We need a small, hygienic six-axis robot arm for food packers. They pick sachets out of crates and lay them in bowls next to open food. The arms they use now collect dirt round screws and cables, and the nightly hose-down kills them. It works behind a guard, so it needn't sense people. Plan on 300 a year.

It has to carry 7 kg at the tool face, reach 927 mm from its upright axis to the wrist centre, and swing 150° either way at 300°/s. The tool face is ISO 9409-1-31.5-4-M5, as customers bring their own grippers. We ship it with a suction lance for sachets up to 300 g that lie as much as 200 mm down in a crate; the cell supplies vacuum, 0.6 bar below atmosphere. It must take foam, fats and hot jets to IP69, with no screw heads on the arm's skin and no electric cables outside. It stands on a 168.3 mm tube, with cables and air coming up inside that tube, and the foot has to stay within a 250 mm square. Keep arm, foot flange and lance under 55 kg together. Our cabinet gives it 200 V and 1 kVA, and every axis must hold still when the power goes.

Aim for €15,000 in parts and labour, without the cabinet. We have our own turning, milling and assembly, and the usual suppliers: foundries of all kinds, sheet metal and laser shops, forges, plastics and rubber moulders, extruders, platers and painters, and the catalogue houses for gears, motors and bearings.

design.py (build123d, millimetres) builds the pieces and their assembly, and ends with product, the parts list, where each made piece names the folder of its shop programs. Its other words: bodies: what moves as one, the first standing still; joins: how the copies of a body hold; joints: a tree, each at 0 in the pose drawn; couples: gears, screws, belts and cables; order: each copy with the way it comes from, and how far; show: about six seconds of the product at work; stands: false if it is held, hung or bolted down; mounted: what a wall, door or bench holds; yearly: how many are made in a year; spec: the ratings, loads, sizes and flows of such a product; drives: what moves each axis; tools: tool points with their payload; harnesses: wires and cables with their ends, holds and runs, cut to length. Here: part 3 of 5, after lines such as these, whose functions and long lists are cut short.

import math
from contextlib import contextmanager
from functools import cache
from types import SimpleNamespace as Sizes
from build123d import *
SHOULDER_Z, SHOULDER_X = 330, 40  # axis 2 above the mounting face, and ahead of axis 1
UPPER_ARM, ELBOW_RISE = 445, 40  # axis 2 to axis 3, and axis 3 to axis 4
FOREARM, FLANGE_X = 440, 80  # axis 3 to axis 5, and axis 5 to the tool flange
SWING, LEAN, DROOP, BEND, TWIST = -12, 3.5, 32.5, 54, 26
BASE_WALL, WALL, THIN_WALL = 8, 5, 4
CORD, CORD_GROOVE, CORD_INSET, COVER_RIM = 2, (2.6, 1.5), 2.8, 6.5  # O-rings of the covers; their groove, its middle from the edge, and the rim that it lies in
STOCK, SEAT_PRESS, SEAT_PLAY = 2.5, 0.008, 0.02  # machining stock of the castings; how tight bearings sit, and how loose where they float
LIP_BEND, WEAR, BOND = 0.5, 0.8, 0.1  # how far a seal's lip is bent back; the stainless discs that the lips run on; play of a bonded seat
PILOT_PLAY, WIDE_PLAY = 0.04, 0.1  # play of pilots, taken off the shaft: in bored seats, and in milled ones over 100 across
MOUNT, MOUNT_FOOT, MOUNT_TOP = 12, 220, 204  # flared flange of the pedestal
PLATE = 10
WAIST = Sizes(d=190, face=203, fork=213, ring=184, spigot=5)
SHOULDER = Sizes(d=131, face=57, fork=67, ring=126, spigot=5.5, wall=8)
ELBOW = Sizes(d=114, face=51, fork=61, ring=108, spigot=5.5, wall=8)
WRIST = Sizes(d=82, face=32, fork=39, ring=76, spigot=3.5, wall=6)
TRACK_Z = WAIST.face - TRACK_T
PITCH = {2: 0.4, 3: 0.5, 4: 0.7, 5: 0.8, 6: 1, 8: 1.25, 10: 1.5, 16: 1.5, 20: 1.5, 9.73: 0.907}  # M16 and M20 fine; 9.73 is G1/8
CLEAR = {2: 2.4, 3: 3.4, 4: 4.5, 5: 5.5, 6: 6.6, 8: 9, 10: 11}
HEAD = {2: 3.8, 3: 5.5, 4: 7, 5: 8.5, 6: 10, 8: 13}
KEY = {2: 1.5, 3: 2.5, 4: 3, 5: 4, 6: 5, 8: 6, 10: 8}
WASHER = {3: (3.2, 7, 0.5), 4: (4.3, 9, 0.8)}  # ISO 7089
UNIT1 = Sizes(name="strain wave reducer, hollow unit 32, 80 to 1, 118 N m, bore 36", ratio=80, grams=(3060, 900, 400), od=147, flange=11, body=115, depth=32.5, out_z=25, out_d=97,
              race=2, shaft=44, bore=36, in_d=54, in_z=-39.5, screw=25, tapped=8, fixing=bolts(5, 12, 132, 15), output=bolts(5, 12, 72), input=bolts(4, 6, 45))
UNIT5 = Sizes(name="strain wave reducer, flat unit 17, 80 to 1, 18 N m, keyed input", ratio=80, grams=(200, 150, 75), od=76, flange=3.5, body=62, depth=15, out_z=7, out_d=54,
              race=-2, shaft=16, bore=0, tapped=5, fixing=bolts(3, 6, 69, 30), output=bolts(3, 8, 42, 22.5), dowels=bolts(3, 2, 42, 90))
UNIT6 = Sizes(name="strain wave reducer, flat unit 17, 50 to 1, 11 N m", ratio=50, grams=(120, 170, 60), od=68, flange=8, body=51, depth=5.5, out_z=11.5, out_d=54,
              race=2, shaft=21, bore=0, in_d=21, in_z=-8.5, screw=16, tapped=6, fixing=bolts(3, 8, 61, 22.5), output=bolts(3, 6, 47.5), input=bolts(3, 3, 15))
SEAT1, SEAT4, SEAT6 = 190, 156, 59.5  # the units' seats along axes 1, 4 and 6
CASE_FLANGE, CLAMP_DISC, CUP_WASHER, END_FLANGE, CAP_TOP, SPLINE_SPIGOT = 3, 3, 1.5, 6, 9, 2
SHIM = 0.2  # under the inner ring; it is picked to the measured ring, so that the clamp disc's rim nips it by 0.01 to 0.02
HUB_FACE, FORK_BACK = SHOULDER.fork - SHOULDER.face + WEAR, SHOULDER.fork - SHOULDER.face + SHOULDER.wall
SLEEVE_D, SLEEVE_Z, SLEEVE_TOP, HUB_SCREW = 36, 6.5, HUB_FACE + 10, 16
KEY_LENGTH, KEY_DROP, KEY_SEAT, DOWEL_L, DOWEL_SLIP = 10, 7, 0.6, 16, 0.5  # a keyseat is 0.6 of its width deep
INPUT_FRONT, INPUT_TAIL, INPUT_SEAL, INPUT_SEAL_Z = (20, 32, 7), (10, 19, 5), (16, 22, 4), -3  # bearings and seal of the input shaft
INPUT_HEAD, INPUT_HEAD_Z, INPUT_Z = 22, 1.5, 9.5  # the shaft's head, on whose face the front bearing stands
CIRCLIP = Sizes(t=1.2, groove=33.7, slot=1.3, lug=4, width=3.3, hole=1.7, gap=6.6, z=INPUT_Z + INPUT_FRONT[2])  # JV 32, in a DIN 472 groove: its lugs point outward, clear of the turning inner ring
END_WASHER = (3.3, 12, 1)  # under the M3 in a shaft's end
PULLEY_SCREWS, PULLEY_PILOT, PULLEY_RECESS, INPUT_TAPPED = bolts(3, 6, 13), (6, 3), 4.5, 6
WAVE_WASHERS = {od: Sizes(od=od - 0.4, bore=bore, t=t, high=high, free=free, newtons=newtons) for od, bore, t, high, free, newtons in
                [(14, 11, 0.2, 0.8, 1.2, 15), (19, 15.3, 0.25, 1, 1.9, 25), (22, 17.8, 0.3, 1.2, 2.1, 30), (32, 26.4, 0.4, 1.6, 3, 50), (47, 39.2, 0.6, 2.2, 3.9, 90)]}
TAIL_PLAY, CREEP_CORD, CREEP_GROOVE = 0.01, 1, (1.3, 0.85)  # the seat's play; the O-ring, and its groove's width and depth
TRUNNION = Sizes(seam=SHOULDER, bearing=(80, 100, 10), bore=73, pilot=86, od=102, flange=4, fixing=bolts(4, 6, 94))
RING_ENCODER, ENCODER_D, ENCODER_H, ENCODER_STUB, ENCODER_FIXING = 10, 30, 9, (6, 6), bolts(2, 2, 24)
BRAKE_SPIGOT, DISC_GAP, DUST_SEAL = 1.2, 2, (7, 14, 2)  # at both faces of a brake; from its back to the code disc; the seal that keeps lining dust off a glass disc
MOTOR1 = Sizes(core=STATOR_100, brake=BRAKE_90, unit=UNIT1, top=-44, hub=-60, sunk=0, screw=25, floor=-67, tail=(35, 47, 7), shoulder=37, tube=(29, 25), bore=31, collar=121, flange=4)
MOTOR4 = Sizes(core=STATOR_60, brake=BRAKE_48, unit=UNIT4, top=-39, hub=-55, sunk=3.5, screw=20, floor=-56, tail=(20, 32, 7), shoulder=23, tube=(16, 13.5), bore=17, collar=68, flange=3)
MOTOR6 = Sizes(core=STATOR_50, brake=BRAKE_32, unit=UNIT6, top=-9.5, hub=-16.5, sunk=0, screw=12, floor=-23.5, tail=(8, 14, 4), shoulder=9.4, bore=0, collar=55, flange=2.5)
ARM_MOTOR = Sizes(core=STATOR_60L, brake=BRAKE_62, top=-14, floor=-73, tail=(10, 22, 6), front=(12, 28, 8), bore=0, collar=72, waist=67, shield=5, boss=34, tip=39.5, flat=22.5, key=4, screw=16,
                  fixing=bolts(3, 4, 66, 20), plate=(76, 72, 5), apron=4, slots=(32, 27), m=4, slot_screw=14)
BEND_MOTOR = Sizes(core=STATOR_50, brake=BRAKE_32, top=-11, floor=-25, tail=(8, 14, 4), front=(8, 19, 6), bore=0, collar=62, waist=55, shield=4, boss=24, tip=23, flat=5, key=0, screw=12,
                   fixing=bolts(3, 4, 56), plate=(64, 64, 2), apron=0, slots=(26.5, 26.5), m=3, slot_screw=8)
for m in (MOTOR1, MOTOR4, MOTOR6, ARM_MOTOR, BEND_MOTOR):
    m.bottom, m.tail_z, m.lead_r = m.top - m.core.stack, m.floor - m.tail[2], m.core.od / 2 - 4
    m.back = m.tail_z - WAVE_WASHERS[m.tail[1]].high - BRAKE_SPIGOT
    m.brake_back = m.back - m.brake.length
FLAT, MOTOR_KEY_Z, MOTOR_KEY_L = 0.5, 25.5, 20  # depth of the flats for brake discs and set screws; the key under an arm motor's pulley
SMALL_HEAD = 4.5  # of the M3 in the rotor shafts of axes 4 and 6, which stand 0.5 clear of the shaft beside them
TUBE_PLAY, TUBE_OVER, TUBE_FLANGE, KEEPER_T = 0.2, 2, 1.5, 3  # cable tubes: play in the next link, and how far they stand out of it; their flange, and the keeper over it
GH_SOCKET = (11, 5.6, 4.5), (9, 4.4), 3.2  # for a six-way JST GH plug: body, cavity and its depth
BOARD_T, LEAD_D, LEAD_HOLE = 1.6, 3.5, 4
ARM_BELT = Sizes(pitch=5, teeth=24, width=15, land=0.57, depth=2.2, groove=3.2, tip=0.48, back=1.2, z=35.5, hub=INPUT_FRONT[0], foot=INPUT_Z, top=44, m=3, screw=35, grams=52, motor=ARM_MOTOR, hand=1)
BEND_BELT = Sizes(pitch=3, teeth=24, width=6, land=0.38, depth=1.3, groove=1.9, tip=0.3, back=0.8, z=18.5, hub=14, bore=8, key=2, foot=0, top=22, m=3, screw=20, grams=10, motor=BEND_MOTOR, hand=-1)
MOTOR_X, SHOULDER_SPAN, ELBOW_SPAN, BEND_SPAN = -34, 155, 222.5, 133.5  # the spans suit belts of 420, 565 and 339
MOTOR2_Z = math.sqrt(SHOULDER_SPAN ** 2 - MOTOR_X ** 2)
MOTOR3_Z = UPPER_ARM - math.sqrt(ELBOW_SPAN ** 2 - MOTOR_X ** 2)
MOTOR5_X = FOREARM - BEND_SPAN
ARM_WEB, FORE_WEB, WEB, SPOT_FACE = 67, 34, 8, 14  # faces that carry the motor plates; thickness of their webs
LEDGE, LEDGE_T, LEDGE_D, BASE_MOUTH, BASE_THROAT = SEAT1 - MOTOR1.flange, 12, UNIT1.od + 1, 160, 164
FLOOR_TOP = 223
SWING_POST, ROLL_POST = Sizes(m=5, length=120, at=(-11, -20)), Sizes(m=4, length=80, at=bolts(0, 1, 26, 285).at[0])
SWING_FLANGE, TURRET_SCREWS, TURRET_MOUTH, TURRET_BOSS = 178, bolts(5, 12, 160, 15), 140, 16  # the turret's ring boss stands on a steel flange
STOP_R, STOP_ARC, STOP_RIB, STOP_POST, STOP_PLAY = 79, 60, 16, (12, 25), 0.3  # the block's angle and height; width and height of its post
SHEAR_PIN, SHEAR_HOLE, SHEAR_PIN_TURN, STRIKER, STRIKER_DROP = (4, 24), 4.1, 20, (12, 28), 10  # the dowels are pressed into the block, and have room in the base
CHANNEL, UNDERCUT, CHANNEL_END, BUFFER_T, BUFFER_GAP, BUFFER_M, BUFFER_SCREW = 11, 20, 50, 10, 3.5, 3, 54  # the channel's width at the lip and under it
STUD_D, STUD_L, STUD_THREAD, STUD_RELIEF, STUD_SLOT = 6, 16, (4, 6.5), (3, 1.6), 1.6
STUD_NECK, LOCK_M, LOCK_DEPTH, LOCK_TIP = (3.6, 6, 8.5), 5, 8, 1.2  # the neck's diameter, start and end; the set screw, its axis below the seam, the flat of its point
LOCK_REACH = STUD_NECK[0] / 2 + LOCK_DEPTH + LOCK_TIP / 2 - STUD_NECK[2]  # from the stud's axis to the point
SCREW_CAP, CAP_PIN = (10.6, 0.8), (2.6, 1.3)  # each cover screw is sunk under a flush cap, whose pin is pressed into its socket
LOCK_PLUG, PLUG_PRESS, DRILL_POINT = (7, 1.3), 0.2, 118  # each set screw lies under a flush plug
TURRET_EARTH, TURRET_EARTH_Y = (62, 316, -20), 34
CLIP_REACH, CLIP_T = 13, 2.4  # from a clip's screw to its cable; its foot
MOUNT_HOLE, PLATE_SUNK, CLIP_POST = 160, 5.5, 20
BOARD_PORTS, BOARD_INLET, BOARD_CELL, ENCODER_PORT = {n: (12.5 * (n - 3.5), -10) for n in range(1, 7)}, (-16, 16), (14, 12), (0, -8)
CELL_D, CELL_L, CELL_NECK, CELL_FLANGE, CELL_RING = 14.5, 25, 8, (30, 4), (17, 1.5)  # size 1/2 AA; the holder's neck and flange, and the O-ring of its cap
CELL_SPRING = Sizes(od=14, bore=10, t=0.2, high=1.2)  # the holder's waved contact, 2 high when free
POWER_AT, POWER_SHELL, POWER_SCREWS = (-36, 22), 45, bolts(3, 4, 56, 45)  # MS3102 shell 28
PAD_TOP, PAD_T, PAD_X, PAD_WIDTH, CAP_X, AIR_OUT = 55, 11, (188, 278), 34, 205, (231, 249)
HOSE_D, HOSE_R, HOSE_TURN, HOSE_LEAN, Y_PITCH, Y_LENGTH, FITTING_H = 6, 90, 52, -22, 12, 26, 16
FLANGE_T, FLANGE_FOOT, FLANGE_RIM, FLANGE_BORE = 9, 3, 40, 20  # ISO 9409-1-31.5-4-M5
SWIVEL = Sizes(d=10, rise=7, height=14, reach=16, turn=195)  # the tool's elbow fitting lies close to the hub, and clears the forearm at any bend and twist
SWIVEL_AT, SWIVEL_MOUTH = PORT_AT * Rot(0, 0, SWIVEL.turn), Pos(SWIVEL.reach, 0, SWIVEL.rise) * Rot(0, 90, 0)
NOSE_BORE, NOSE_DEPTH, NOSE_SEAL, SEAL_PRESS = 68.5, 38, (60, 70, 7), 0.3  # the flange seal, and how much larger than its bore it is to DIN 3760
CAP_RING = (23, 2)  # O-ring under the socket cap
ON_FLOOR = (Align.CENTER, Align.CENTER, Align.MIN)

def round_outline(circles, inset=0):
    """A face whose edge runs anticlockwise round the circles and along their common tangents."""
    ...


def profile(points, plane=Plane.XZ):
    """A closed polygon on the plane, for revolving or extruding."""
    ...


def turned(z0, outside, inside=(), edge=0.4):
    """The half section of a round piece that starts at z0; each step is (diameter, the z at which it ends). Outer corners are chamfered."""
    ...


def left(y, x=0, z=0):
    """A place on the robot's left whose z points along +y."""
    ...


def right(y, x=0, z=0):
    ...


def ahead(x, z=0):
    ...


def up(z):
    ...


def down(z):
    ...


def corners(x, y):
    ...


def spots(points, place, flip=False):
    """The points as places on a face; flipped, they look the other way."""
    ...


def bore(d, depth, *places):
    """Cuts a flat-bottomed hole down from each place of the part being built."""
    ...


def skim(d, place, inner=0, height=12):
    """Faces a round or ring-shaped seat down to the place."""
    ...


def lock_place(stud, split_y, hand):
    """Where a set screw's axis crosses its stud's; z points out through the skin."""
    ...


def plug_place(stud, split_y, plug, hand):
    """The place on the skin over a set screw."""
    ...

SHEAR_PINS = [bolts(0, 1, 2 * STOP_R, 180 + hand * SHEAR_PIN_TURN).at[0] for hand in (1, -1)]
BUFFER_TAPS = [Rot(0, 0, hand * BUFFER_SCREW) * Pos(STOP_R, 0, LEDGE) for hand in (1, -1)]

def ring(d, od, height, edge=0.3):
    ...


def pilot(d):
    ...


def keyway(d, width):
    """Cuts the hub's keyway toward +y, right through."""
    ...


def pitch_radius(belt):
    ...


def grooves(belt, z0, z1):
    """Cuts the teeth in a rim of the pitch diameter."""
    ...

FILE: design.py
def make_bore_circlip():
    """As it sits in its groove, with the gap toward -y."""
    c, outer = CIRCLIP, CIRCLIP.groove / 2
    reach, across = outer - c.width / 2, (c.gap + c.lug) / 2
    turn = math.asin(across / reach)
    with BuildPart() as circlip:
        with BuildSketch() as flat:
            Rectangle(c.gap + 2 * c.lug, 2 * outer, align=(Align.CENTER, Align.MAX))
            Circle(outer, mode=Mode.INTERSECT)
            with Locations((0, 0.2 * c.width)):
                Circle(outer - 0.2 * c.width)
            Circle(outer - c.width, mode=Mode.SUBTRACT)
            Rectangle(c.gap, 2 * outer, align=(Align.CENTER, Align.MAX), mode=Mode.SUBTRACT)
            fillet(flat.vertices(), 0.1 * c.width)
            with Locations(*[(hand * across, -reach * math.cos(turn)) for hand in (1, -1)]):
                Circle(c.hole / 2, mode=Mode.SUBTRACT)
        extrude(amount=c.t)
    return circlip.part


def cone_screw(length):
    """ISO 4027 set screw; its point is at z = 0."""
    r, tip = LOCK_M / 2, LOCK_TIP / 2
    with BuildPart() as part:
        revolve(profile([(0, 0), (tip, 0), (r, r - tip), (r, length - 0.4), (r - 0.4, length), (0, length)]), Axis.Z)
        with BuildSketch(Plane.XY.offset(length)):
            RegularPolygon(r / 2, 6, major_radius=False)
        extrude(amount=-2, mode=Mode.SUBTRACT)
    return part.part


def parallel_key(width, length):
    with BuildPart() as key:
        with BuildSketch(Plane.XZ):
            SlotOverall(length, width, rotation=90)
        extrude(amount=-width)
    return key.part


def inner_ring(d, od, width, share=0.32):
    return ring(d, d + share * (od - d), width, 0.2)


def outer_ring(d, od, width, share=0.32):
    return ring(d + share * (od - d) + 0.4, od, width, 0.3)


def lip_seal(d, od, width):
    r, big = d / 2, od / 2
    with BuildPart() as seal:
        revolve(profile([(big - 1.2, 0), (big, 0), (big, width), (r + 0.6, width), (r - 0.15, 0.45 * width), (r - 0.15, 0.25 * width), (r + 1.4, 0.25 * width), (r + 1.6, width - 1.2), (big - 1.2, width - 1.2)]), Axis.Z)
    return seal.part


def make_flange_seal():
    """Its steel case holds it in the nose, against a shoulder. The closed face and one lip look toward the water, the other lip toward the grease."""
    d, od, width = NOSE_SEAL
    r, big = d / 2 - 0.15, (od + SEAL_PRESS) / 2
    lips = [(r + 1.5, width), (r, width - 0.6), (r, width - 1), (r + 0.9, width - 2), (r, 2.6), (r, 1.8), (r + 1.6, 1.8), (r + 2.1, width - 1.4)]
    with BuildPart() as seal:
        revolve(profile([(big - 1.4, width - 1.4), (big - 1.4, 0), (big - 0.3, 0), (big, 1), (big, width)] + lips), Axis.Z)
    return seal.part


def unit_housing(u):
    floor = u.race if u.bore else 2 - u.depth
    rim = [(min(u.body, u.fixing.pcd - 8), u.out_z - 3)] if u.bore else []
    with BuildPart() as housing:
        revolve(turned(-u.depth, [(u.body, 0), (u.od, u.flange)] + rim), Axis.Z)
        skim(u.out_d + 0.6, up(u.race), height=u.out_z)
        skim(0.8 * u.out_d + 0.6, up(floor), height=u.depth)
        Hole(u.shaft / 2 + 0.3)
        bore(u.fixing.m + (0 if u is UNIT1 else 0.5), u.flange, *spots(u.fixing.at, up(u.flange)))
    return housing.part


def unit_output(u):
    with BuildPart() as output:
        if u.bore:
            revolve(turned(u.race + 0.3, [(u.out_d, u.out_z)], [(u.shaft + 0.6, u.out_z)]), Axis.Z)
        else:
            spigot = [(FLANGE_BORE - PILOT_PLAY, u.out_z + 2)] if u is UNIT6 else []
            inside = [(u.shaft + 0.6, u.out_z - 3), (0, u.out_z + 2)] if spigot else [(u.shaft + 0.6, u.out_z)]
            revolve(turned(2.3 - u.depth, [(0.8 * u.out_d, u.race + 0.3), (u.out_d, u.out_z)] + spigot, [(0.8 * u.out_d - 1.6, u.race + 0.3)] + inside), Axis.Z)
        if u is UNIT5:
            bore(u.dowels.m, 4, *spots(u.dowels.at, up(u.out_z)))
        bore(u.output.m, u.tapped, *spots(u.output.at, up(u.out_z)))
    return output.part


def unit_input(u):
    with BuildPart() as shaft:
        if u.bore:
            revolve(turned(u.in_z, [(u.in_d, -u.depth - 0.4), (u.shaft, u.out_z + 1)], [(u.bore, u.out_z + 1)]), Axis.Z)
        else:
            wave = [(u.shaft, 2.5 - u.depth), (0.8 * u.out_d - 2.2, min(9 - u.depth, u.race - 0.3))]
            if u is UNIT6:
                revolve(turned(u.in_z, wave + [(u.shaft, u.out_z - 4)]), Axis.Z)
            else:
                revolve(turned(-u.depth, wave + [(u.shaft, 0), (BEND_BELT.bore - 0.02, u.out_z - 0.5)]), Axis.Z)
                with Locations((0, BEND_BELT.bore / 2 - 0.2, 0)):
                    Box(BEND_BELT.key, BEND_BELT.key, u.out_z - 1, align=ON_FLOOR)
                bore(BEND_BELT.m, 6, up(u.out_z - 0.5))
        if u is not UNIT5:
            bore(u.input.m, 1.5 * u.input.m, *spots(u.input.at, up(u.in_z), True))
    return shaft.part


def circular_spline(g):
    """Its spigots centre it in the gear case, and the end cap on it."""
    with BuildPart() as spline:
        spigot, top = g.spigot - SEAT_PLAY, g.width + SPLINE_SPIGOT
        revolve(turned(-SPLINE_SPIGOT, [(spigot, 0), (pilot(g.od) - 0.2, g.width), (spigot, top)], [(1.002 * g.pitch_d, top)], 0.3), Axis.Z)  # the fine teeth are drawn as smooth faces
        bore(CLEAR[g.spline.m], g.width, *spots(g.spline.at, up(g.width)))
        bore(g.pins.m, g.width, *spots(g.pins.at, up(g.width)))
    return spline.part


def flexspline(g):
    r, t, low, b = 0.4965 * g.pitch_d, 0.008 * g.pitch_d, -g.cup, g.boss / 2
    with BuildPart() as cup:
        revolve(profile([(g.boss_bore / 2, low), (b, low), (b, low + t), (r - 4 * t, low + t), (r - t / 2, low + 4 * t), (r - t / 2, -t), (r, 0), (r, g.width), (r - 1.5 * t, g.width),
                         (r - 1.5 * t, low + 4.5 * t), (r - 4.5 * t, low + 2 * t), (b, low + 2 * t), (b, low + g.boss_t), (g.boss_bore / 2, low + g.boss_t)]), Axis.Z)
        bore(CLEAR[g.flex.m], g.boss_t, *spots(g.flex.at, down(low)))
    return cup.part


def wave_generator(g):
    top, race = g.width + g.hub_rise, 0.82 * g.pitch_d
    with BuildPart() as plug:
        revolve(turned(0, [(0.964 * g.pitch_d, g.width - 0.3), (g.hub, top)], [(g.shaft, top)], 0.2), Axis.Z)
        skim(race + 4, up(g.width / 2), race - 4)  # between the races of its thin bearing
        keyway(g.shaft, g.key)
        bore(4, g.hub / 2, ahead(g.hub / 2, top - g.hub_rise / 2))
    return plug.part


def stator(c):
    """Lamination stack with both end windings; z = 0 is the stack's face toward the load."""
    with BuildPart() as part:
        revolve(turned(-c.stack - c.turn, [(c.od - 4, -c.stack), (c.od, 0), (c.od - 4, c.turn)], [(c.gap + 2.6, -c.stack), (c.gap, 0), (c.gap + 2.6, c.turn)], 0.2), Axis.Z)
        with BuildSketch():  # slot mouths
            with PolarLocations(c.gap / 2, 12):
                Rectangle(2, 1.2)
        extrude(amount=-c.stack, mode=Mode.SUBTRACT)
    return part.part


def rotor(c):
    with BuildPart() as part:
        revolve(turned(-c.stack - 1, [(c.gap - 1.2, 1)], [(c.bore, 1)], 0), Axis.Z)
        with BuildSketch(Plane.XY.offset(1)):  # between the magnets
            with PolarLocations(c.gap / 2 - 0.6, 10):
                Rectangle(3, 0.6)
        extrude(amount=-c.stack - 2, mode=Mode.SUBTRACT)
    return part.part


def socket(size, cavity, depth, place):
    """Adds a socket whose mouth is the place, looking along its z."""
    add(place * Solid.make_box(*size, Plane((-size[0] / 2, -size[1] / 2, -size[2]))))
    add(place * Solid.make_box(*cavity, depth, Plane((-cavity[0] / 2, -cavity[1] / 2, -depth))), mode=Mode.SUBTRACT)


def motor_mouth(m):
    return Pos(m.lead_r + 0.5, 0) * down(-m.brake.length - RING_ENCODER * bool(m.bore))


def brake_mouth(b):
    return Pos(-b.od / 2 - 2.5, 0) * down(-b.length - b.stalk)


def motor_lead(m):
    """The stator's sleeved lead, which ends in a Micro-Fit socket in the brake's notch."""
    start, end = m.bottom - m.core.turn - m.back, motor_mouth(m).position.Z + 9
    with BuildPart() as lead:
        with Locations((m.lead_r, 0, end)):
            Cylinder(LEAD_D / 2, start - end, align=ON_FLOOR)
        socket((9, 9, 10), (7.2, 7.2), 6.2, motor_mouth(m))
    return lead.part


def lead_notch(m):
    add(Solid.make_box(20, 9.4, 300, Plane((m.lead_r - 4.2, -4.7, -150))), mode=Mode.SUBTRACT)


def brake_body(m):
    """Friction plate, armature and coil body; z = 0 is the mounting face. The front spigot centres it in the tail bearing's bore, and bears on the wave washer."""
    b, back = m.brake, -m.brake.length - BRAKE_SPIGOT
    disc = b.fixing.pcd - b.fixing.m - 2
    seal = [] if m.bore else [(DUST_SEAL[1], back + DUST_SEAL[2])]
    with BuildPart() as body:
        revolve(turned(back, [(b.cavity - SEAT_PLAY, -b.length), (b.od, -7.3), (b.od - 1, -7), (b.od, 0), (m.tail[1] - TAIL_PLAY, BRAKE_SPIGOT)],
                       seal + [(b.shaft + 1, -8.5), (b.shaft + 6, -5.1), (disc + 0.6, -1.9), (WAVE_WASHERS[m.tail[1]].bore, BRAKE_SPIGOT)], 0.2), Axis.Z)
        socket((5.8, 7.4, 7 + b.stalk), (4.7, 6), 4.7, brake_mouth(b))
        lead_notch(m)
        bore(CLEAR[b.fixing.m], b.length, *spots(b.fixing.at, up(0)))
        bore(HEAD[b.fixing.m] + 0.5, b.sunk, *spots(b.fixing.at, up(-b.length), True))
        bore(b.reader.m, 3 * b.reader.m, *spots(b.reader.at, up(-b.length), True))
    return body.part


def brake_disc(b):
    with BuildPart() as disc:
        revolve(turned(-8, [(b.shaft + 5, -5), (b.fixing.pcd - b.fixing.m - 2, -2)], edge=0), Axis.Z)
        with BuildSketch():
            Circle(b.shaft / 2 - 0.02)
            Rectangle(b.shaft, b.shaft - 2 * FLAT + 0.06, mode=Mode.INTERSECT)
        extrude(amount=-8, mode=Mode.SUBTRACT)
    return disc.part


def reader_mouth(m):
    return Pos(0, m.bore / 2 + 10) * down(-RING_ENCODER - 4) if m.bore else down(-ENCODER_H - 3) * Pos(*ENCODER_PORT)


def encoder_reader(m):
    b = m.brake
    with BuildPart() as reader:
        revolve(turned(-RING_ENCODER, [(b.od - 1, 0)], [(m.bore + 2, 2 - RING_ENCODER), (b.cavity, 0)], 0.2), Axis.Z)
        socket(*GH_SOCKET, reader_mouth(m))
        lead_notch(m)
        bore(CLEAR[b.reader.m], RING_ENCODER, *spots(b.reader.at, up(0)))
    return reader.part


def kit_reader(m):
    """The case of a kit encoder, over the disc on a solid shaft."""
    with BuildPart() as reader:
        revolve(turned(-ENCODER_H, [(ENCODER_D, 0)], [(0, 2 - ENCODER_H), (m.brake.cavity, 0)], 0.2), Axis.Z)
        socket(*GH_SOCKET, reader_mouth(m))
        bore(CLEAR[ENCODER_FIXING.m], ENCODER_H, *spots(ENCODER_FIXING.at, up(0)))
    return reader.part


def motor_pulley(belt):
    """Flanged; z = 0 is the belt's middle, and the hub looks up."""
    r, half, d = pitch_radius(belt), belt.width / 2 + 0.5, belt.motor.front[0]
    with BuildPart() as pulley:
        revolve(turned(-half - 1, [(2 * r + 4, -half), (2 * r, half), (2 * r + 4, half + 1), (2 * d, half + 7)], [(d, half + 7)], 0.2), Axis.Z)
        grooves(belt, -half, half)
        bore(belt.m, d, right(d, 0, half + 4))
        if belt.motor.key:
            keyway(d, belt.motor.key)
    return pulley.part


def toothed_belt(belt, pinion, span):
    """Round a pulley at the origin and the motor's pinion at x = span."""
    big, small, count = pitch_radius(belt), pitch_radius(pinion), belt_teeth(belt, pinion, span)
    wrap = math.acos((small - big) / span)
    straight = span * math.sin(wrap)
    length = 2 * (big * wrap + straight + small * (math.pi - wrap))

    def along(s, out):
        hand, s = (1, s) if s < length / 2 else (-1, length - s)
        run = min(max(s - big * wrap, 0), straight) / straight
        turn = min(s / big, wrap) + max(s - big * wrap - straight, 0) / small
        r = big + (small - big) * run + out
        return span * run - r * math.cos(turn), hand * r * math.sin(turn)

    w, root, tip = belt.groove / 2 - 0.1, -belt.land + 0.03, -belt.land - belt.depth + 0.2
    flank = [(0.3 * w, tip), (0.85 * w, tip + 0.5 * w), (w, root - belt.tip / 2), (w + 0.9 * belt.tip, root)]  # in flats, out to its root fillet
    tooth = [(-s, out) for s, out in flank[::-1]] + flank
    with BuildPart() as loop:
        with BuildSketch():
            add(round_outline([(0, 0, big + belt.back), (span, 0, small + belt.back)]))
            add(profile([along((k + 0.5) * length / count + s, out) for k in range(count) for s, out in tooth], Plane.XY), mode=Mode.SUBTRACT)
        extrude(amount=belt.width / 2, both=True)
    return loop.part


def belt_teeth(belt, pinion, span):
    return round((belt.teeth + pinion.teeth) / 2 + 2 * span / belt.pitch)


def push_in_fitting(tube):
    """M5 thread below z = 0."""
    with BuildPart() as fitting:
        revolve(turned(-4, [(5, 0), (tube + 4, FITTING_H - 2.5), (tube + 2, FITTING_H - 1), (tube + 4, FITTING_H)], [(2.5, 4), (tube, FITTING_H)], 0.2), Axis.Z)
        with BuildSketch():
            RegularPolygon(tube / 2 + 2.05, 6, major_radius=False)
            Circle(2, mode=Mode.SUBTRACT)
        extrude(amount=3.5)
    return fitting.part


def make_tool_fitting():
    """A push-in banjo elbow, which swivels on its hollow M5 screw."""
    s = SWIVEL
    with BuildPart() as fitting:
        revolve(turned(-4, [(5, 0), (s.d - 2, 1), (s.d + 0.6, s.height - 1.2), (s.d - 2, s.height)], edge=0.3), Axis.Z)
        add(SWIVEL_MOUTH * Solid.revolve(turned(-s.reach, [(s.d, -2.5), (s.d - 2, -1), (s.d, 0)], edge=0.2), 360, Axis.Z))
        bore(HOSE_D, s.reach - 5, SWIVEL_MOUTH)
        bore(HOSE_D - 2, s.reach + 2, SWIVEL_MOUTH)
        bore(2.5, s.rise + 4, up(s.rise))
        with BuildSketch(Plane.XY.offset(s.height)):
            RegularPolygon(KEY[5] / 2, 6, major_radius=False)
        extrude(amount=-2.5, mode=Mode.SUBTRACT)
    return fitting.part


def blanking_cap(m, od, height, seal=None):
    with BuildPart() as cap:
        revolve(turned(-7, [(m, 0), (od, height)], edge=min(1, od / 25)), Axis.Z)
        if seal:
            d, cord = seal
            skim(d + 2.3 * cord, up(0), d - 0.3 * cord, 0.75 * cord)
        with BuildSketch(Plane.XY.offset(height)):  # spanner flats
            with GridLocations(1, 1.9 * od, 1, 2):
                Rectangle(od, od)
        extrude(amount=1.5 - height, mode=Mode.SUBTRACT)
    return cap.part


def y_place():
    """Where the two short hoses end side by side, on the forearm; z runs along them. They lean to the right, out of the lance's way."""
    turn = math.radians(HOSE_TURN)
    roll = math.degrees(math.asin((AIR_OUT[0] - AIR_OUT[1]) * math.sin(math.radians(HOSE_LEAN)) / Y_PITCH))
    outlet = Pos(AIR_OUT[0], 0, PAD_TOP + FITTING_H) * Rot(0, 0, HOSE_LEAN)
    return outlet * Pos(HOSE_R * (1 - math.cos(turn)), 0, HOSE_R * math.sin(turn)) * Rot(0, HOSE_TURN, roll) * Pos(Y_PITCH / 2, 0)


def short_hose(k):
    mouth, deep = [(y_place() * Pos((k - 0.5) * Y_PITCH, 0, z)).position for z in (0, 10)]
    rise = math.hypot(mouth.X - AIR_OUT[k], mouth.Y) / math.tan(math.radians(HOSE_TURN / 2))
    start, bend = Vector(AIR_OUT[k], 0, PAD_TOP + 4), Vector(AIR_OUT[k], 0, mouth.Z - rise)
    with BuildPart() as hose:
        with BuildLine() as way:
            Line(start, bend)
            TangentArc(bend, mouth, tangent=(0, 0, 1))
            Line(mouth, deep)
        with BuildSketch(Plane(start)):
            Circle(HOSE_D / 2)
            Circle(HOSE_D / 2 - 1, mode=Mode.SUBTRACT)
        sweep(path=way.line)
    return hose.part


def make_y_fitting():
    with BuildPart() as fitting:
        with BuildSketch():
            SlotCenterToCenter(Y_PITCH, HOSE_D + 5)
        extrude(amount=Y_LENGTH - 11)
        chamfer(fitting.edges().group_by(Axis.Z)[-1], 1.5)
        Cylinder(HOSE_D / 2 + 2.4, Y_LENGTH, align=ON_FLOOR)
        with BuildSketch(Plane.XY.offset(10)):
            SlotCenterToCenter(Y_PITCH, HOSE_D - 2)
        extrude(amount=3, mode=Mode.SUBTRACT)
        bore(HOSE_D, 10, up(Y_LENGTH), *spots([(-Y_PITCH / 2, 0), (Y_PITCH / 2, 0)], down(0)))
        bore(HOSE_D - 2.2, Y_LENGTH - 11, up(Y_LENGTH))
    return fitting.part


def make_cup_fitting():
    with BuildPart() as fitting:
        revolve(turned(-7.5, [(9.73, 0), (7, 10)], edge=0.3), Axis.Z)
        with BuildSketch():
            RegularPolygon(7, 6, major_radius=False)
        extrude(amount=5)
        Hole(2)
    return fitting.part


def make_suction_cup():
    folds = [(9.5, 5.5), (7.5, 9), (9.5, 12.5), (7.5, 16), (9.5, 19.5), (7.5, 22.5), (10, 26)]
    with BuildPart() as cup:
        revolve(profile([(3.5, 0), (9, 0)] + folds + [(r - 1, z) for r, z in folds[:0:-1]] + [(8, 5), (3.5, 5)]), Axis.Z)
    return cup.part


def make_power_socket():
    """MS3102 box receptacle, fitted from inside; its mouth looks down."""
    with BuildPart() as shell:
        revolve(turned(-20, [(POWER_SHELL - 0.5, 0), (40, 10)], [(39, -5), (0, 10)]), Axis.Z)
        with BuildSketch():
            RectangleRounded(50.8, 50.8, 5)
            with Locations(*POWER_SCREWS.at):
                Circle(1.8, mode=Mode.SUBTRACT)
        extrude(amount=3)
    return shell.part


def make_signal_socket():
    with BuildPart() as shell:
        revolve(turned(-18, [(12, -PLATE), (16, 0), (13, 9)], [(9, -9), (0, 9)]), Axis.Z)
        with BuildSketch():
            RegularPolygon(9.5, 6, major_radius=False)
        extrude(amount=4)
    return shell.part


def cable_clip(d):
    """A P-clip: its screw at the origin, its cable along y at x = -CLIP_REACH."""
    with BuildPart() as clip:
        with BuildSketch(Plane.XZ):
            with Locations((-CLIP_REACH, 0)):
                Rectangle(CLIP_REACH + 5, CLIP_T, align=(Align.MIN, Align.MIN))
            with Locations((-CLIP_REACH, d / 2 + 1.2)):
                Circle(d / 2 + 1.15)
                Circle(d / 2, mode=Mode.SUBTRACT)
        extrude(amount=5, both=True)
        bore(CLEAR[4], CLIP_T, up(CLIP_T))
    return clip.part


def standoff(m, length):
    """Hexagon spacer with a stud below and a thread above."""
    with BuildPart() as spacer:
        with BuildSketch():
            RegularPolygon(HEAD[m] / 2, 6, major_radius=False)
        extrude(amount=length)
        with Locations(up(-5)):
            Cylinder(m / 2, 5, align=ON_FLOOR)
        bore(m, 2 * m - 1, up(length))
    return spacer.part


def make_cell_holder():
    """Screwed into the base from outside; the cell comes out through its neck."""
    (od, thickness), (d, cord) = CELL_FLANGE, CAP_RING
    with BuildPart() as holder:
        revolve(turned(-CELL_NECK, [(22, -thickness), (od, 0), (20, BASE_WALL), (18, CELL_L + 2)], [(16, -1), (CELL_D + 0.3, CELL_L - 1 + CELL_SPRING.high), (0, CELL_L + 2)]), Axis.Z)
        skim(d + 2.3 * cord, down(0), d - 0.3 * cord, 0.75 * cord)
        with BuildSketch(Plane.XY.offset(-thickness)):  # spanner flats
            with GridLocations(1, 1.9 * od, 1, 2):
                Rectangle(od, od)
        extrude(amount=thickness / 2, mode=Mode.SUBTRACT)
    return holder.part


def o_ring(d, cord):
    with BuildPart() as seal:
        Torus((d + cord) / 2, cord / 2)
    return seal.part


def cover_ring(outline):
    """An O-ring as it lies in a cover's groove."""
    path = round_outline(outline, CORD_INSET).outer_wire()
    with BuildPart() as seal:
        with BuildSketch(Plane(path @ 0, z_dir=path % 0)):
            Circle(CORD / 2)
        sweep(path=path)
    return seal.part


# ---------------------------------------------------------------- Where each copy stands, and the order of assembly
BASE_AT = up(MOUNT)
TURRET_AT = BASE_AT * Rot(0, 0, SWING)
ARM_AT = TURRET_AT * Pos(SHOULDER_X, 0, SHOULDER_Z) * Rot(0, LEAN, 0)
ELBOW_AT = ARM_AT * up(UPPER_ARM) * Rot(0, DROOP, 0)
FORE_AT = ELBOW_AT * up(ELBOW_RISE)
WRIST_AT = FORE_AT * Pos(FOREARM, 0) * Rot(0, BEND, 0)
TOOL_AT = WRIST_AT * ahead(FLANGE_X) * Rot(0, 0, TWIST)
AXIS_AT = {1: BASE_AT * up(SEAT1), 2: TURRET_AT * left(SHOULDER.face, SHOULDER_X, SHOULDER_Z), 3: ELBOW_AT * left(ELBOW.face),
           4: FORE_AT * ahead(SEAT4) * Rot(0, 0, 180), 5: WRIST_AT * left(WRIST.face), 6: WRIST_AT * ahead(SEAT6)}
MOTOR_AT = {**AXIS_AT, 2: ARM_AT * left(ARM_WEB, MOTOR_X, MOTOR2_Z), 3: ARM_AT * left(ARM_WEB, MOTOR_X, MOTOR3_Z) * Rot(0, 0, 180),
            5: FORE_AT * left(FORE_WEB, MOTOR5_X) * Rot(0, 0, -90)}
MOTORS = {1: MOTOR1, 2: ARM_MOTOR, 3: ARM_MOTOR, 4: MOTOR4, 5: BEND_MOTOR, 6: MOTOR6}

# The foundry delivers the castings in temper T6, which is listed as no step of its own
CAST, ALLOY, STEEL = ("aluminium A356", "#f2f1ee paint"), ("aluminium 6061-T6", "aluminium"), ("steel C45", "steel")
HARD_ALLOY, STAINLESS, FOOD_STEEL = ("aluminium 7075-T6", "aluminium"), ("stainless steel 304", "stainless steel"), ("stainless steel 316", "stainless steel")
CAP_PLASTIC = ("HDPE", "#f2f1ee plastic")
SEAL, ACETAL, LAMINATE = ("rubber NBR", "#1c2f9e rubber"), ("acetal (POM)", "white plastic"), ("FR4", "green")  # a food-grade compound, which bears fats and grease

# All screws but the earth screws are set with thread locker. Screws through the skin, air fittings on cast faces, the flanges of the gear cartridges
# and the tool flange are set with liquid sealant. Neither is listed as a join
places, pieces, joins, order, couples, motors, holds, studs, front_rings = {}, {}, [], [], [], {}, {}, {}, {}
bodies = {name: [] for name in ("base", "turret", "upper arm", "elbow housing", "forearm", "wrist", "flange")}
benches = [order]


def point(place):
    return [round(v, 4) for v in place.position]


def way(place, local=(0, 0, 1)):
    return [round(v, 7) for v in (place * Pos(*local)).position - place.position]


def made(stock):
    return {"material": stock[0], "finish": stock[1]}


def bought(name, grams=None, material="steel", finish="steel", threads=None, **more):
    entry = {"bought": name, **({"grams": grams, "material": material, "finish": finish} if grams else {}), **more}
    return {**entry, "threads": threads} if threads else entry


def threads(m, depth, at, male=False):
    return [{"male": male, "d": m, "pitch": PITCH[m], "from": point(p), "to": point(p * up(-depth))} for p in at]


def copy(name, entry, body, place):
    """Registers one more copy of a piece, and gives its name."""
    pieces[name] = entry if "bought" in entry else {"folder": name.lower().replace(" ", "_"), **entry}
    places.setdefault(name, []).append(place)
    bodies.setdefault(body, []).append(f"{name}-{len(places[name])}")
    return bodies[body][-1]


def step(copies, place, travel):
    """The copies come along the place's z: from above, or from below if the travel is negative."""
    benches[-1].append({"put": copies, "from": way(place, (0, 0, math.copysign(1, travel))), "travel": abs(travel)})


def put(name, entry, body, at, travel, join=None):
    """Puts a piece at one place or several, joined as (copy, how); gives the first copy's name."""
    at = at if isinstance(at, list) else [at]
    copies = [copy(name, entry, body, place) for place in at]
    step(copies, at[0], travel)
    joins.extend([c, *join] for c in copies if join)
    return copies[0]


@contextmanager
def bench(name, place, travel):
    """What is put inside this block is built aside, and then goes in as one."""
    benches.append([])
    yield
    steps = benches.pop()
    benches[-1].append({"group": name, "steps": steps})
    step(["@" + name], place, travel)


def screws(m, length, body, at, standard="ISO4762"):
    kind = {"ISO4762": "Cap screw", "ISO7380": "Button screw", "ISO10642": "Countersunk screw", "ISO4026": "Set screw"}[standard]
    return put(f"{kind} M{m}x{length}", bought(f"{standard} M{m}x{length}") | ({"finish": "stainless steel"} if standard != "ISO4762" else {}), body, at, length + 2)


def cover_screws(length, body, at, frame, *way_in):
    """They go in from a fork's inner face, and their caps leave it smooth."""
    entry = bought("flush cover cap for a countersunk socket screw M4, food-grade", 0.06, *CAP_PLASTIC)
    for place in at:
        under = screws(4, length, body, place * up(-SCREW_CAP[1]), "ISO10642")
        led_in(frame, *way_in)
        put("Screw cap", entry, body, place, 12, (under, "press"))
        led_in(frame, *way_in)


def put_key(d, width, length, body, at):
    entry = bought(f"parallel key DIN 6885 A {width} x {width} x {length}", round(width ** 2 * length * 0.007, 1))
    key = copy(f"Key {width}" + (f"x{length}" if length != KEY_LENGTH else ""), entry, body, at * Pos(0, d / 2 - KEY_SEAT * width))
    step([key], at * left(0), 8)


def led_in(place, *moves):
    """The last step's pieces are first brought along these moves, given outward and in the place's axes."""
    last = benches[-1][-1]
    first = [v * last["travel"] for v in last["from"]]
    benches[-1][-1] = {"put": last["put"], "path": [first] + [way(place, move) for move in moves]}


def dowels(d, length, body, at, into, travel=1):
    return put(f"Dowel {d}x{length}", bought(f"ISO2338 {d}x{length}"), body, at, travel * (length + 2), (into, "press"))


def put_cover(name, body, frame, hand, split_y, rim, stud, lock, plug):
    """A cover goes on with its O-ring and its stud, and is drawn down metal to metal."""
    outward, inward = (left, right)[::hand]
    size = round(round_outline(rim, CORD_INSET).outer_wire().length / math.pi - CORD)
    with bench(name.lower(), frame * outward(0), 40):
        put(name, made(CAST), body, frame, 10)
        entry = bought(f"O-ring {size} x {CORD}, food-grade silicone, 50 Shore A", round(size / 85, 1), "silicone rubber", "white rubber")
        put(f"{name.split()[1].capitalize()} cover O-ring", entry, body, frame * right(-hand * (split_y + CORD_GROOVE[1] / 2)), 10 * hand)
        thread = threads(STUD_THREAD[0], STUD_THREAD[1] - STUD_RELIEF[1], [up(-STUD_RELIEF[1])], True)
        put("Cover stud", made(FOOD_STEEL) | {"threads": thread}, body, frame * inward(-split_y, *stud[:2]), 10)
    entry = bought(f"set screw with cone point ISO 4027 M{LOCK_M} x {lock}, A4", round(lock / 9, 1), "stainless steel", "stainless steel", threads(LOCK_M, lock - 2, [up(lock)], True))
    put(f"Cone screw M{LOCK_M}x{lock}", entry, body, frame * lock_place(stud, split_y, hand) * up(LOCK_REACH), lock + 5)
    entry = bought("flush sealing plug {} x {}, food-grade".format(*LOCK_PLUG), 0.05, *CAP_PLASTIC)
    put("Set screw plug", entry, body, frame * plug_place(stud, split_y, plug, hand), 3, (f"{body.capitalize()}-1", "press"))


def bearing(size, place, travel, outer, inner, crossed=False):
    """Both rings go in together; outer and inner are the bodies that they turn with."""
    d, od, width = size
    code = {(12, 28, 8): "6001", (10, 22, 6): "6900", (10, 19, 5): "6800", (8, 19, 6): "698", (20, 32, 7): "6804"}.get(size)
    kind, share = ("Crossed roller bearing", 0.45) if crossed else ("Ball bearing", 0.32)
    grams = round((od ** 2 - d ** 2) * width * (0.0026 if crossed else 0.0021), 1)
    entry = bought(f"BEARING {code}") if code else bought(f"{kind.lower()} {d} x {od} x {width}" + ("" if crossed else ", thin section, sealed, clearance C3"), grams, "bearing steel")
    outside = copy(f"{kind} {d}x{od} outer ring", entry, outer, place)
    inside = copy(f"{kind} {d}x{od} inner ring", entry, inner, place)
    step([outside, inside], place, travel)
    return outside, inside


def pressed(rings, *seats):
    joins.extend([r, s, "press"] for r, s in zip(rings, seats))


def creep_ring(size, body, place, travel):
    """The O-ring round a tail bearing that stands on the place."""
    name = f"{size[1]}x{CREEP_CORD}"
    return put(f"Bearing O-ring {name}", bought(f"ORING {name}"), body, place * up(size[2] / 2), travel)


def preload(size, body, place, travel):
    """The wave washer under a tail bearing that stands on the place."""
    w = WAVE_WASHERS[size[1]]
    name = f"wave spring washer for a bearing, {w.od:g} x {w.bore} x {w.t}, {w.free} high when free, {w.newtons} N at {w.high}"
    entry = bought(name, round((w.od ** 2 - w.bore ** 2) * w.t / 162, 2), "spring steel", flexible=True)
    put(f"Wave washer {size[1]}", entry, body, place * up(-w.high), travel)


def end_screw(name, length, body, place):
    """A washer and its screw on a shaft's end."""
    _, od, thickness = END_WASHER
    put(name, bought(f"shaft end washer M3, {od} x {thickness}", 0.8), body, place, 10)
    entry = bought(f"button head screw ISO 7380 M3 x {length}, A2, with thread lock patch", round(0.2 + length / 18, 1), "stainless steel", "stainless steel", threads(3, length, [up(0)], True))
    put(f"Button screw M3x{length}", entry, body, place * up(thickness), length + 2)


def shaft_seal(size, body, place, into):
    name = "{}x{}x{}".format(*size)
    entry = bought(f"rotary shaft seal {name}, type A, FKM", round(size[1] * size[2] / 22), "rubber FKM", "brown rubber")
    put(f"Shaft seal {name}", entry, body, place, 15, (into, "press"))


def reducer(n, u, place, turned_by, fixed, moving, spinning, phase=0):
    """A closed unit's housing, output and input."""
    inputs = threads(BEND_BELT.m, 6, [up(u.out_z - 0.5)]) if u is UNIT5 else threads(u.input.m, 1.5 * u.input.m, spots(u.input.at, up(u.in_z), True))
    outputs = threads(u.output.m, u.tapped, spots(u.output.at, up(u.out_z)))
    fixings = threads(u.fixing.m, u.flange, spots(u.fixing.at, down(0))) if u is UNIT1 else None
    housing = copy(f"Reducer {n} housing", bought(u.name, u.grams[0], "alloy steel", "grey steel", fixings), fixed, place)
    output = copy(f"Reducer {n} output", bought(u.name, u.grams[1], "bearing steel", threads=outputs), moving, place * Rot(0, 0, turned_by))
    wave = copy(f"Reducer {n} wave generator", bought(u.name, u.grams[2], "alloy steel", threads=inputs), spinning, place * Rot(0, 0, phase))
    step([housing, output, wave], place, 60)


def put_stator(n, body, frame):
    m, c = MOTORS[n], MOTORS[n].core
    entry = bought(c.name, c.grams[0], "laminated silicon steel, copper", "copper")
    motors.setdefault(n, {})["stator"] = put(f"Stator {c.od}x{c.stack}", entry, body, MOTOR_AT[n] * up(m.top), 80, (frame, "glue"))


def put_rotor(n, body, shaft):
    m, c = MOTORS[n], MOTORS[n].core
    entry = bought(c.name, c.grams[1], "neodymium magnets on steel", "nickel")
    motors.setdefault(n, {})["rotor"] = put(f"Rotor {c.od}x{c.stack}", entry, body, MOTOR_AT[n] * up(m.top), -120, (shaft, "glue"))

def motor_tail(n, fixed, spinning, shaft, phase=0):
    """Tail bearing, brake, encoder and the stator's lead, on the back of a motor frame. The spigots keep the reader within 0.03 of the shaft's axis."""
    m, b, at = MOTORS[n], MOTORS[n].brake, MOTOR_AT[n]
    tail, back = at * up(m.tail_z), at * up(m.brake_back)
    grip = creep_ring(m.tail, fixed, tail, -50)
    pressed(bearing(m.tail, tail, -50, fixed, spinning), grip, shaft)
    preload(m.tail, fixed, tail, -45)
    holes = threads(b.reader.m, 3 * b.reader.m, spots(b.reader.at, up(-b.length), True))
    coil = copy(f"Brake {b.od} body", bought(b.name, b.grams[0], "mild steel", "blackened steel", holes), fixed, at * up(m.back))
    disc = copy(f"Brake {b.od} disc", bought(b.name, b.grams[1], "steel hub, friction linings", "brown"), spinning, at * up(m.back) * Rot(0, 0, phase))
    step([coil, disc], at, -45)
    joins.append([disc, shaft, "glue"])  # only its hub is bonded to the flats; the lining floats on the hub, and is drawn in one with it
    screws(b.fixing.m, b.screw, fixed, spots(b.fixing.at, back * up(b.sunk), True))
    case = "board in a PBT case, with metal sleeves for its screws"
    if m.bore:
        name = f"absolute multi-turn ring encoder, bore {b.shaft}, 18 bit, RS-485, 5 V 60 mA, backup input 3 V 15 uA"
        put(f"Encoder {n} ring", bought(name, b.shaft // 2, "magnetised steel"), spinning, back * down(-DISC_GAP), 10, (shaft, "glue"))
        sensor = put(f"Encoder {n} reader", bought(name, b.od // 2, case, "green plastic"), fixed, back, -15)
        title = spinning.split()[0].capitalize()
        put(f"{title} cable tube", made(ACETAL), fixed, at, -160)
        put(f"{title} tube keeper", made(ALLOY), fixed, back * up(-RING_ENCODER - KEEPER_T), -10)
    else:
        shaft_seal(DUST_SEAL, fixed, back * down(DUST_SEAL[2] - BRAKE_SPIGOT), coil)
        name = f"absolute multi-turn optical kit encoder, bore {ENCODER_STUB[0]}, 23 bit, RS-485, 5 V 60 mA, backup input 3 V 15 uA"
        put("Encoder disc", bought(name, 3, "glass on an aluminium hub", "aluminium"), spinning, back * down(-DISC_GAP), 10, (shaft, "glue"))
        sensor = put("Encoder reader", bought(name, 9, case, "black plastic"), fixed, back, -12)
    screws(b.reader.m, b.reader_screw, fixed, spots(b.reader.at, back * up(-RING_ENCODER - KEEPER_T if m.bore else -ENCODER_H), True))
    # The lead comes on the stator, and gets its socket after it has passed the frame; here it is a piece of its own
    entry = bought(m.core.name, 4, "copper wire in PTFE, nylon socket", "black plastic")
    lead = put(f"Stator lead {m.core.od}x{m.core.stack}", entry, fixed, at * up(m.back), -55)
    motors[n].update(brake=coil, encoder=sensor, lead=lead)


def coaxial_drive(n, joint, fixed, moving, turned_by):
    """Axes 1, 4 and 6: reducer, motor, brake and encoder on one line, built as a cartridge."""
    m, u, at, spinning, title = MOTORS[n], MOTORS[n].unit, AXIS_AT[n], f"{joint} rotor", joint.capitalize()
    with bench(f"{joint} drive", at, 140):
        reducer(n, u, at, turned_by, fixed, moving, spinning)
        shaft = put(f"{title} rotor shaft", made(STEEL), spinning, at, -10)
        heads = spots(u.input.at, at * up(m.hub + m.sunk), True)
        if m is MOTOR1:
            screws(u.input.m, m.screw, spinning, heads)
        else:
            entry = bought(f"socket cap screw with a small head, {SMALL_HEAD} across, M3 x {m.screw}", round(0.3 + m.screw / 22, 1), "alloy steel", "blackened steel", threads(3, m.screw, [up(0)], True))
            put(f"Small-head screw M3x{m.screw}", entry, spinning, heads, 45)
        put_rotor(n, spinning, shaft)
        with bench(f"{joint} stator", at, -110):
            frame = put(f"{title} motor frame", made(ALLOY), fixed, at, 10)
            put_stator(n, fixed, frame)
        motor_tail(n, fixed, spinning, shaft)
    if u is not UNIT1:
        screws(u.fixing.m, u.screw, fixed, spots(u.fixing.at, at * up(u.flange)))
    couples.append({"follows": spinning, "drive": joint, "ratio": -u.ratio, "between": [f"Reducer {n} wave generator-1", f"Reducer {n} output-1"], "unit": True})


def half_tooth(belt):
    return 180 / belt.teeth


def belt_turn(n):
    """The angle, in degrees, that turns the place of axis n so that its x points at its motor."""
    x, y, _ = (AXIS_AT[n].inverse() * MOTOR_AT[n]).position
    return math.degrees(math.atan2(y, x))


def gear_cartridge(n, joint, g, barrel_body, arm_turn):
    """Axes 2 and 3: the case is fixed in the barrel, and the hub will be screwed to the upper arm."""
    at, spinning, title = AXIS_AT[n], f"{joint} input", joint.capitalize()
    hub_at, shaft_at = at * Rot(0, 0, arm_turn), at * Rot(0, 0, belt_turn(n) + half_tooth(ARM_BELT))
    with bench(f"{joint} gear", at, 90):
        case = put(f"{title} gear case", made(STEEL), barrel_body, at, 10)
        rollers = bearing(g.roller, at * up(g.roller_z), 25, barrel_body, "upper arm", True)
        hub = put(f"{title} output hub", made(STEEL), "upper arm", hub_at, 30)
        pressed(rollers, case, hub)
        entry = bought(f"bearing shim {g.roller[0]} x {g.land} x {SHIM}, from a set in steps of 0.01", round(g.land / 45, 1), "spring steel")
        put(f"{title} bearing shim", entry, "upper arm", hub_at * up(g.shim_z), -35)
        put(f"{title} clamp disc", made(STEEL), "upper arm", hub_at * up(g.cup_z), -35)
        cup = put(f"{title} flexspline", bought(g.name, g.grams[1], "alloy steel"), "upper arm", hub_at * down(g.spline_z), 35)
        put(f"{title} cup washer", made(STAINLESS), "upper arm", hub_at * down(g.cup_z - g.boss_t), 40)
        screws(g.flex.m, g.flex_screw, "upper arm", spots(g.flex.at, hub_at * down(g.cup_z - g.boss_t - CUP_WASHER)))
        shaft_seal(INPUT_SEAL, "upper arm", at * up(INPUT_SEAL_Z), hub)
        shaft = put(f"{title} input shaft", made(STEEL), spinning, shaft_at, 90)
        put_key(g.shaft, g.key, KEY_LENGTH, spinning, shaft_at * up(g.spline_z - KEY_DROP))
        led_in(at, (0, 0, -40))
        lock, wave_at = ahead(g.hub / 2, g.width + g.hub_rise / 2), shaft_at * up(g.spline_z) * Rot(0, 180, 0)
        entry = bought(g.name, g.grams[2], "bearing steel", threads=threads(4, (g.hub - g.shaft) / 2, [lock]))
        wave = put(f"{title} wave generator", entry, spinning, wave_at, 35)
        screws(4, 6, spinning, wave_at * ahead(g.shaft / 2 + 5.99, lock.position.Z), "ISO4026")
        put("Wave collar", made(STEEL), spinning, at * up(g.tail_z), -12)
        tail = bearing(INPUT_TAIL, at * up(g.end_z), -15, barrel_body, spinning)
        end_screw("Input shaft washer", 6, spinning, shaft_at * down(g.end_z))
        dowels(g.pins.m, g.width + 10, barrel_body, spots(g.pins.at, at * down(g.spline_z + 5)), case)
        spline = put(f"{title} circular spline", bought(g.name, g.grams[0], "cast iron", "grey steel"), barrel_body, at * down(g.spline_z), 35)
        with bench(f"{joint} end cap", at, -25):
            put(f"{title} end cap", made(ALLOY), barrel_body, at, 10)
            preload(INPUT_TAIL, barrel_body, at * up(g.end_z), 25)
            pressed(tail, creep_ring(INPUT_TAIL, barrel_body, at * up(g.end_z), 20), shaft)
        screws(g.spline.m, g.spline_screw, barrel_body, spots(g.spline.at, at * down(g.back_z - END_FLANGE)))
    lid = put(f"{title} bearing cap", made(STEEL), barrel_body, at, 15)
    screws(g.fixing.m, 12, barrel_body, spots(g.fixing.at, at * up(g.seam.spigot)))
    shaft_seal(g.seal, barrel_body, at * up(CAP_TOP - g.seal[2]), lid)
    couples.append({"follows": spinning, "drive": joint, "ratio": (g.ratio + 1) * (-1 if n == 2 else 1), "between": [wave, cup if n == 2 else spline], "unit": True})
    return hub_at


def idle_side(n, seam):
    """The right face of a barrel."""
    return AXIS_AT[n] * down(-2 * seam.face)


def barrel_rings(n, title, seam, t, body, housing):
    """The support bearing and both blue seals go on a barrel before its fork does."""
    rings = bearing(t.bearing, idle_side(n, seam) * up(seam.spigot - t.bearing[2]), 15, body, "forearm" if n == 5 else "upper arm")
    pressed(rings[:1], housing)
    for at in (AXIS_AT[n], idle_side(n, seam)):
        put(f"{title} seal ring", made(SEAL), body, at, 15, (housing, "glue"))


def fork_discs(title, seam, body, at, fork):
    """The wear disc on a fork's drive side, and the ring on its idle side."""
    for kind, inward in (("disc", right), ("ring", left)):
        put(f"{title} wear {kind}", made(FOOD_STEEL), body, at * inward(-seam.fork - WEAR), 10, (fork, "glue"))
        led_in(at, (150, 0, 0))


def close_fork(joint, g, hub_at, z):
    """The sleeve centres the upper arm on the left and the trunnion on the right, in bores that are finished in one set-up."""
    idle = ARM_AT * right(g.seam.face, 0, z)
    with bench(f"{joint} sleeve", hub_at, 45):
        sleeve = put(f"{joint.capitalize()} centring sleeve", made(STEEL), "upper arm", hub_at, 10)
        outer, front_rings[joint] = bearing(INPUT_FRONT, hub_at * up(INPUT_Z), 20, "upper arm", f"{joint} input")
        pressed([outer], sleeve)
        entry = bought(f"bore circlip with inverted lugs, JV {INPUT_FRONT[1]} x {CIRCLIP.t}, groove {CIRCLIP.groove} x {CIRCLIP.slot}", 2.3, "spring steel", "blackened spring steel", flexible=True)
        put("Bore circlip", entry, "upper arm", hub_at * up(CIRCLIP.z), 10)
    put("Arm trunnion", made(STEEL), "upper arm", idle, 45)
    screws(g.output.m, HUB_SCREW, "upper arm", spots(g.output.at, hub_at * up(SLEEVE_TOP)))
    screws(TRUNNION.fixing.m, 10, "upper arm", spots(TRUNNION.fixing.at, idle * up(FORK_BACK + TRUNNION.flange)))


def belt_drive(n, joint, title, belt, pinion, span, fixed):
    """Axes 2, 3 and 5: a motor on a slotted plate, which leads its heat into the casting; two pulleys and the belt."""
    m, at, spinning, driven = MOTORS[n], MOTOR_AT[n], f"{joint} rotor", f"{joint} input"
    belt_at = AXIS_AT[n] * Rot(0, 0, belt_turn(n)) * up(belt.z)
    pulley_at = belt_at * Pos(span, 0) * Rot(0, 0, half_tooth(pinion) * (1 + belt_teeth(belt, pinion, span) % 2))
    x, y, _ = way(at.inverse() * pulley_at, (1, 0, 0))
    phase, d = math.degrees(math.atan2(y, x)), m.front[0]
    with bench(f"{joint} motor", at, 150):
        frame = put(f"{title} motor frame", made(ALLOY), fixed, at, 10)
        put_stator(n, fixed, frame)
        with bench(f"{joint} motor rotor", at, 120):
            shaft = put(f"{title} motor shaft", made(STEEL), spinning, at * Rot(0, 0, phase), 10)
            put_rotor(n, spinning, shaft)
            front = bearing(m.front, at * up(-m.front[2]), 55, fixed, spinning)
        put(f"{title} motor shield", made(ALLOY), fixed, at, 55, (front[0], "glue"))
        pressed(front[1:], shaft)
        put(f"{title} motor plate", made(ALLOY), fixed, at, 40)
        screws(m.fixing.m, m.screw, fixed, spots(m.fixing.at, at * up(m.plate[2])))
        motor_tail(n, fixed, spinning, shaft, phase)
        if m.key:
            put_key(d, m.key, MOTOR_KEY_L, spinning, at * Rot(0, 0, phase) * up(MOTOR_KEY_Z))
        hub_at, lock = pulley_at * Rot(0, 90 - 90 * belt.hand, 0), belt.width / 2 + 4.5
        entry = bought(f"timing pulley HTD {belt.pitch}M, {pinion.teeth} teeth, {belt.width} mm belt, bore {d}", pinion.grams, "aluminium 6061", "aluminium", threads(belt.m, d / 2, [right(d, 0, lock)]))
        driver = put(f"{title if pinion is belt else joint.capitalize()} motor pulley", entry, spinning, hub_at, 30 * belt.hand)
        screws(belt.m, d // 2, spinning, hub_at * right(d - FLAT, 0, lock), "ISO4026")
    put(f"Washer M{m.m}", bought(f"ISO7089 M{m.m}"), fixed, spots(corners(*m.slots), at * up(m.plate[2])), 30)
    screws(m.m, m.slot_screw, fixed, spots(corners(*m.slots), at * up(m.plate[2] + WASHER[m.m][2])))
    input_at = AXIS_AT[n] * Rot(0, 0, belt_turn(n) + half_tooth(belt))
    follower = put(f"{title} input pulley", made(ALLOY if belt is ARM_BELT else HARD_ALLOY), driven, input_at, 40)
    if belt is ARM_BELT:
        joins.append([front_rings[joint], follower, "glue"])  # retaining compound, so that no pressing force crosses the balls
        screws(PULLEY_SCREWS.m, belt.screw, driven, spots(PULLEY_SCREWS.at, input_at * up(belt.top - PULLEY_RECESS)))
    else:
        end_screw(f"{title} pulley washer", belt.screw, driven, input_at * up(belt.top))
    length = belt_teeth(belt, pinion, span) * belt.pitch
    entry = bought(f"high-power timing belt HTD {belt.pitch}M, {belt.width} wide, endless, {length} long", round(length * belt.width * belt.pitch / 1470), "rubber", "black rubber", flexible=True)
    loop = copy(f"{joint.capitalize()} belt", entry, fixed, belt_at)
    benches[-1].append({"put": [loop], "in_place": "threaded"})  # hung on the motor's pulley, and slid sideways on to the other
    couples.append({"follows": spinning, "drive": driven, "between": [driver, follower], "belt": loop})


def air_fitting(name, tube, body, at):
    entry = bought(f"miniature push-in fitting M5 with sealing ring, for {tube} mm tube", tube, "brass", "nickel", threads(5, 4, [up(0)], True))
    return put(name, entry, body, at, 6)


def clip(d, body, at, hold):
    by = put(f"Cable clip {d}", bought(f"nylon P-clip {d} mm, M4", 1, "PA6", "black plastic"), body, at, 10)
    screws(4, 8, body, at * up(CLIP_T), "ISO7380")
    holds[hold] = {"by": by, "at": point(at * Pos(-CLIP_REACH, 0, d / 2 + 1.2)), "along": way(at, (0, 1, 0))}


def cable_post(post, body, place):
    return spacers(post.m, post.length, body, place * Pos(*post.at), f"Cable post M{post.m}")


def spacers(m, length, body, at, name=None):
    both = threads(m, 5, [up(0)], True) + threads(m, 2 * m - 1, [up(length)])
    return put(name or f"Standoff M{m}", bought(f"hexagon standoff M{m} x {length}, male and female", round(m * m * length / 40), "brass", "nickel", both), body, at, 8)


def earth_stud(n, body, at, post=False):
    """Link n's own earth: a screw, or a post, on a serrated washer. The wire leaves along the place's x."""
    put("Earth lock washer", bought("serrated lock washer DIN 6798 A, M4", 0.2), body, at, 5)
    top = at * up(0.8)
    if post:
        by = spacers(4, CLIP_POST, body, top)
    else:
        by = put("Earth screw", bought("ISO4762 M4x6"), body, top, 8)
    studs[f"earth{n}"] = {"on": by, "by": "ring M4", "at": point(top), "out": way(at, (1, 0, 0)), "row": way(at)}
    return by


# Base, drive 1 and turret
put("Base", made(CAST), "base", BASE_AT, 10)
for hand, at in ((1, up(LEDGE)), (-1, down(LEDGE + BUFFER_T))):  # laid on the ledge, pushed out under the lip, and slid along to the channel's end
    order.append({"put": [copy("Stop buffer", made(("PP", "white plastic")), "base", BASE_AT * at)],
                  "turn": {"at": point(BASE_AT), "axis": way(BASE_AT), "angle": 18 * hand}, "path": [[3, -9 * hand, 0], [0, 0, 40]]})
screws(BUFFER_M, 16, "base", [BASE_AT * hole * up(BUFFER_T) for hole in BUFFER_TAPS])
stop_block = copy("Stop block", made((STEEL[0], "blackened steel")), "base", BASE_AT * up(LEDGE))
step([stop_block], BASE_AT * ahead(0), 6)
led_in(BASE_AT, (0, 0, 40))
dowels(*SHEAR_PIN, "base", spots(SHEAR_PINS, BASE_AT * up(LEDGE + STOP_RIB - SHEAR_PIN[1])), stop_block)
put("Waist wear ring", made(FOOD_STEEL), "base", BASE_AT * up(TRACK_Z), 20, ("Base-1", "glue"))
with bench("turret on its drive", BASE_AT, 150):
    coaxial_drive(1, "swing", "base", "turret", SWING)
    swing_flange = put("Swing output flange", made(STEEL), "turret", TURRET_AT, 20)
    screws(UNIT1.output.m, 14, "turret", spots(UNIT1.output.at, TURRET_AT * up(FLOOR_TOP)))
    swing_post = cable_post(SWING_POST, "turret", TURRET_AT * up(FLOOR_TOP))
    dowels(*STRIKER, "turret", TURRET_AT * Pos(STOP_R, 0, WAIST.fork - STRIKER_DROP), swing_flange)
    with bench("turret casting", TURRET_AT, 150):
        put("Turret", made(CAST), "turret", TURRET_AT, 10)
        put("Waist seal ring", made(SEAL), "turret", TURRET_AT * down(WAIST.fork), 20, ("Turret-1", "glue"))
    screws(TURRET_SCREWS.m, 14, "turret", spots(TURRET_SCREWS.at, TURRET_AT * down(WAIST.fork + PLATE_SUNK)))
screws(UNIT1.fixing.m, UNIT1.screw, "base", spots(UNIT1.fixing.at, BASE_AT * down(LEDGE - LEDGE_T)))  # from below, through the foot

# Shoulder and upper arm
earth_stud(2, "turret", TURRET_AT * right(TURRET_EARTH_Y, *TURRET_EARTH[:2]) * Rot(0, 0, 135))
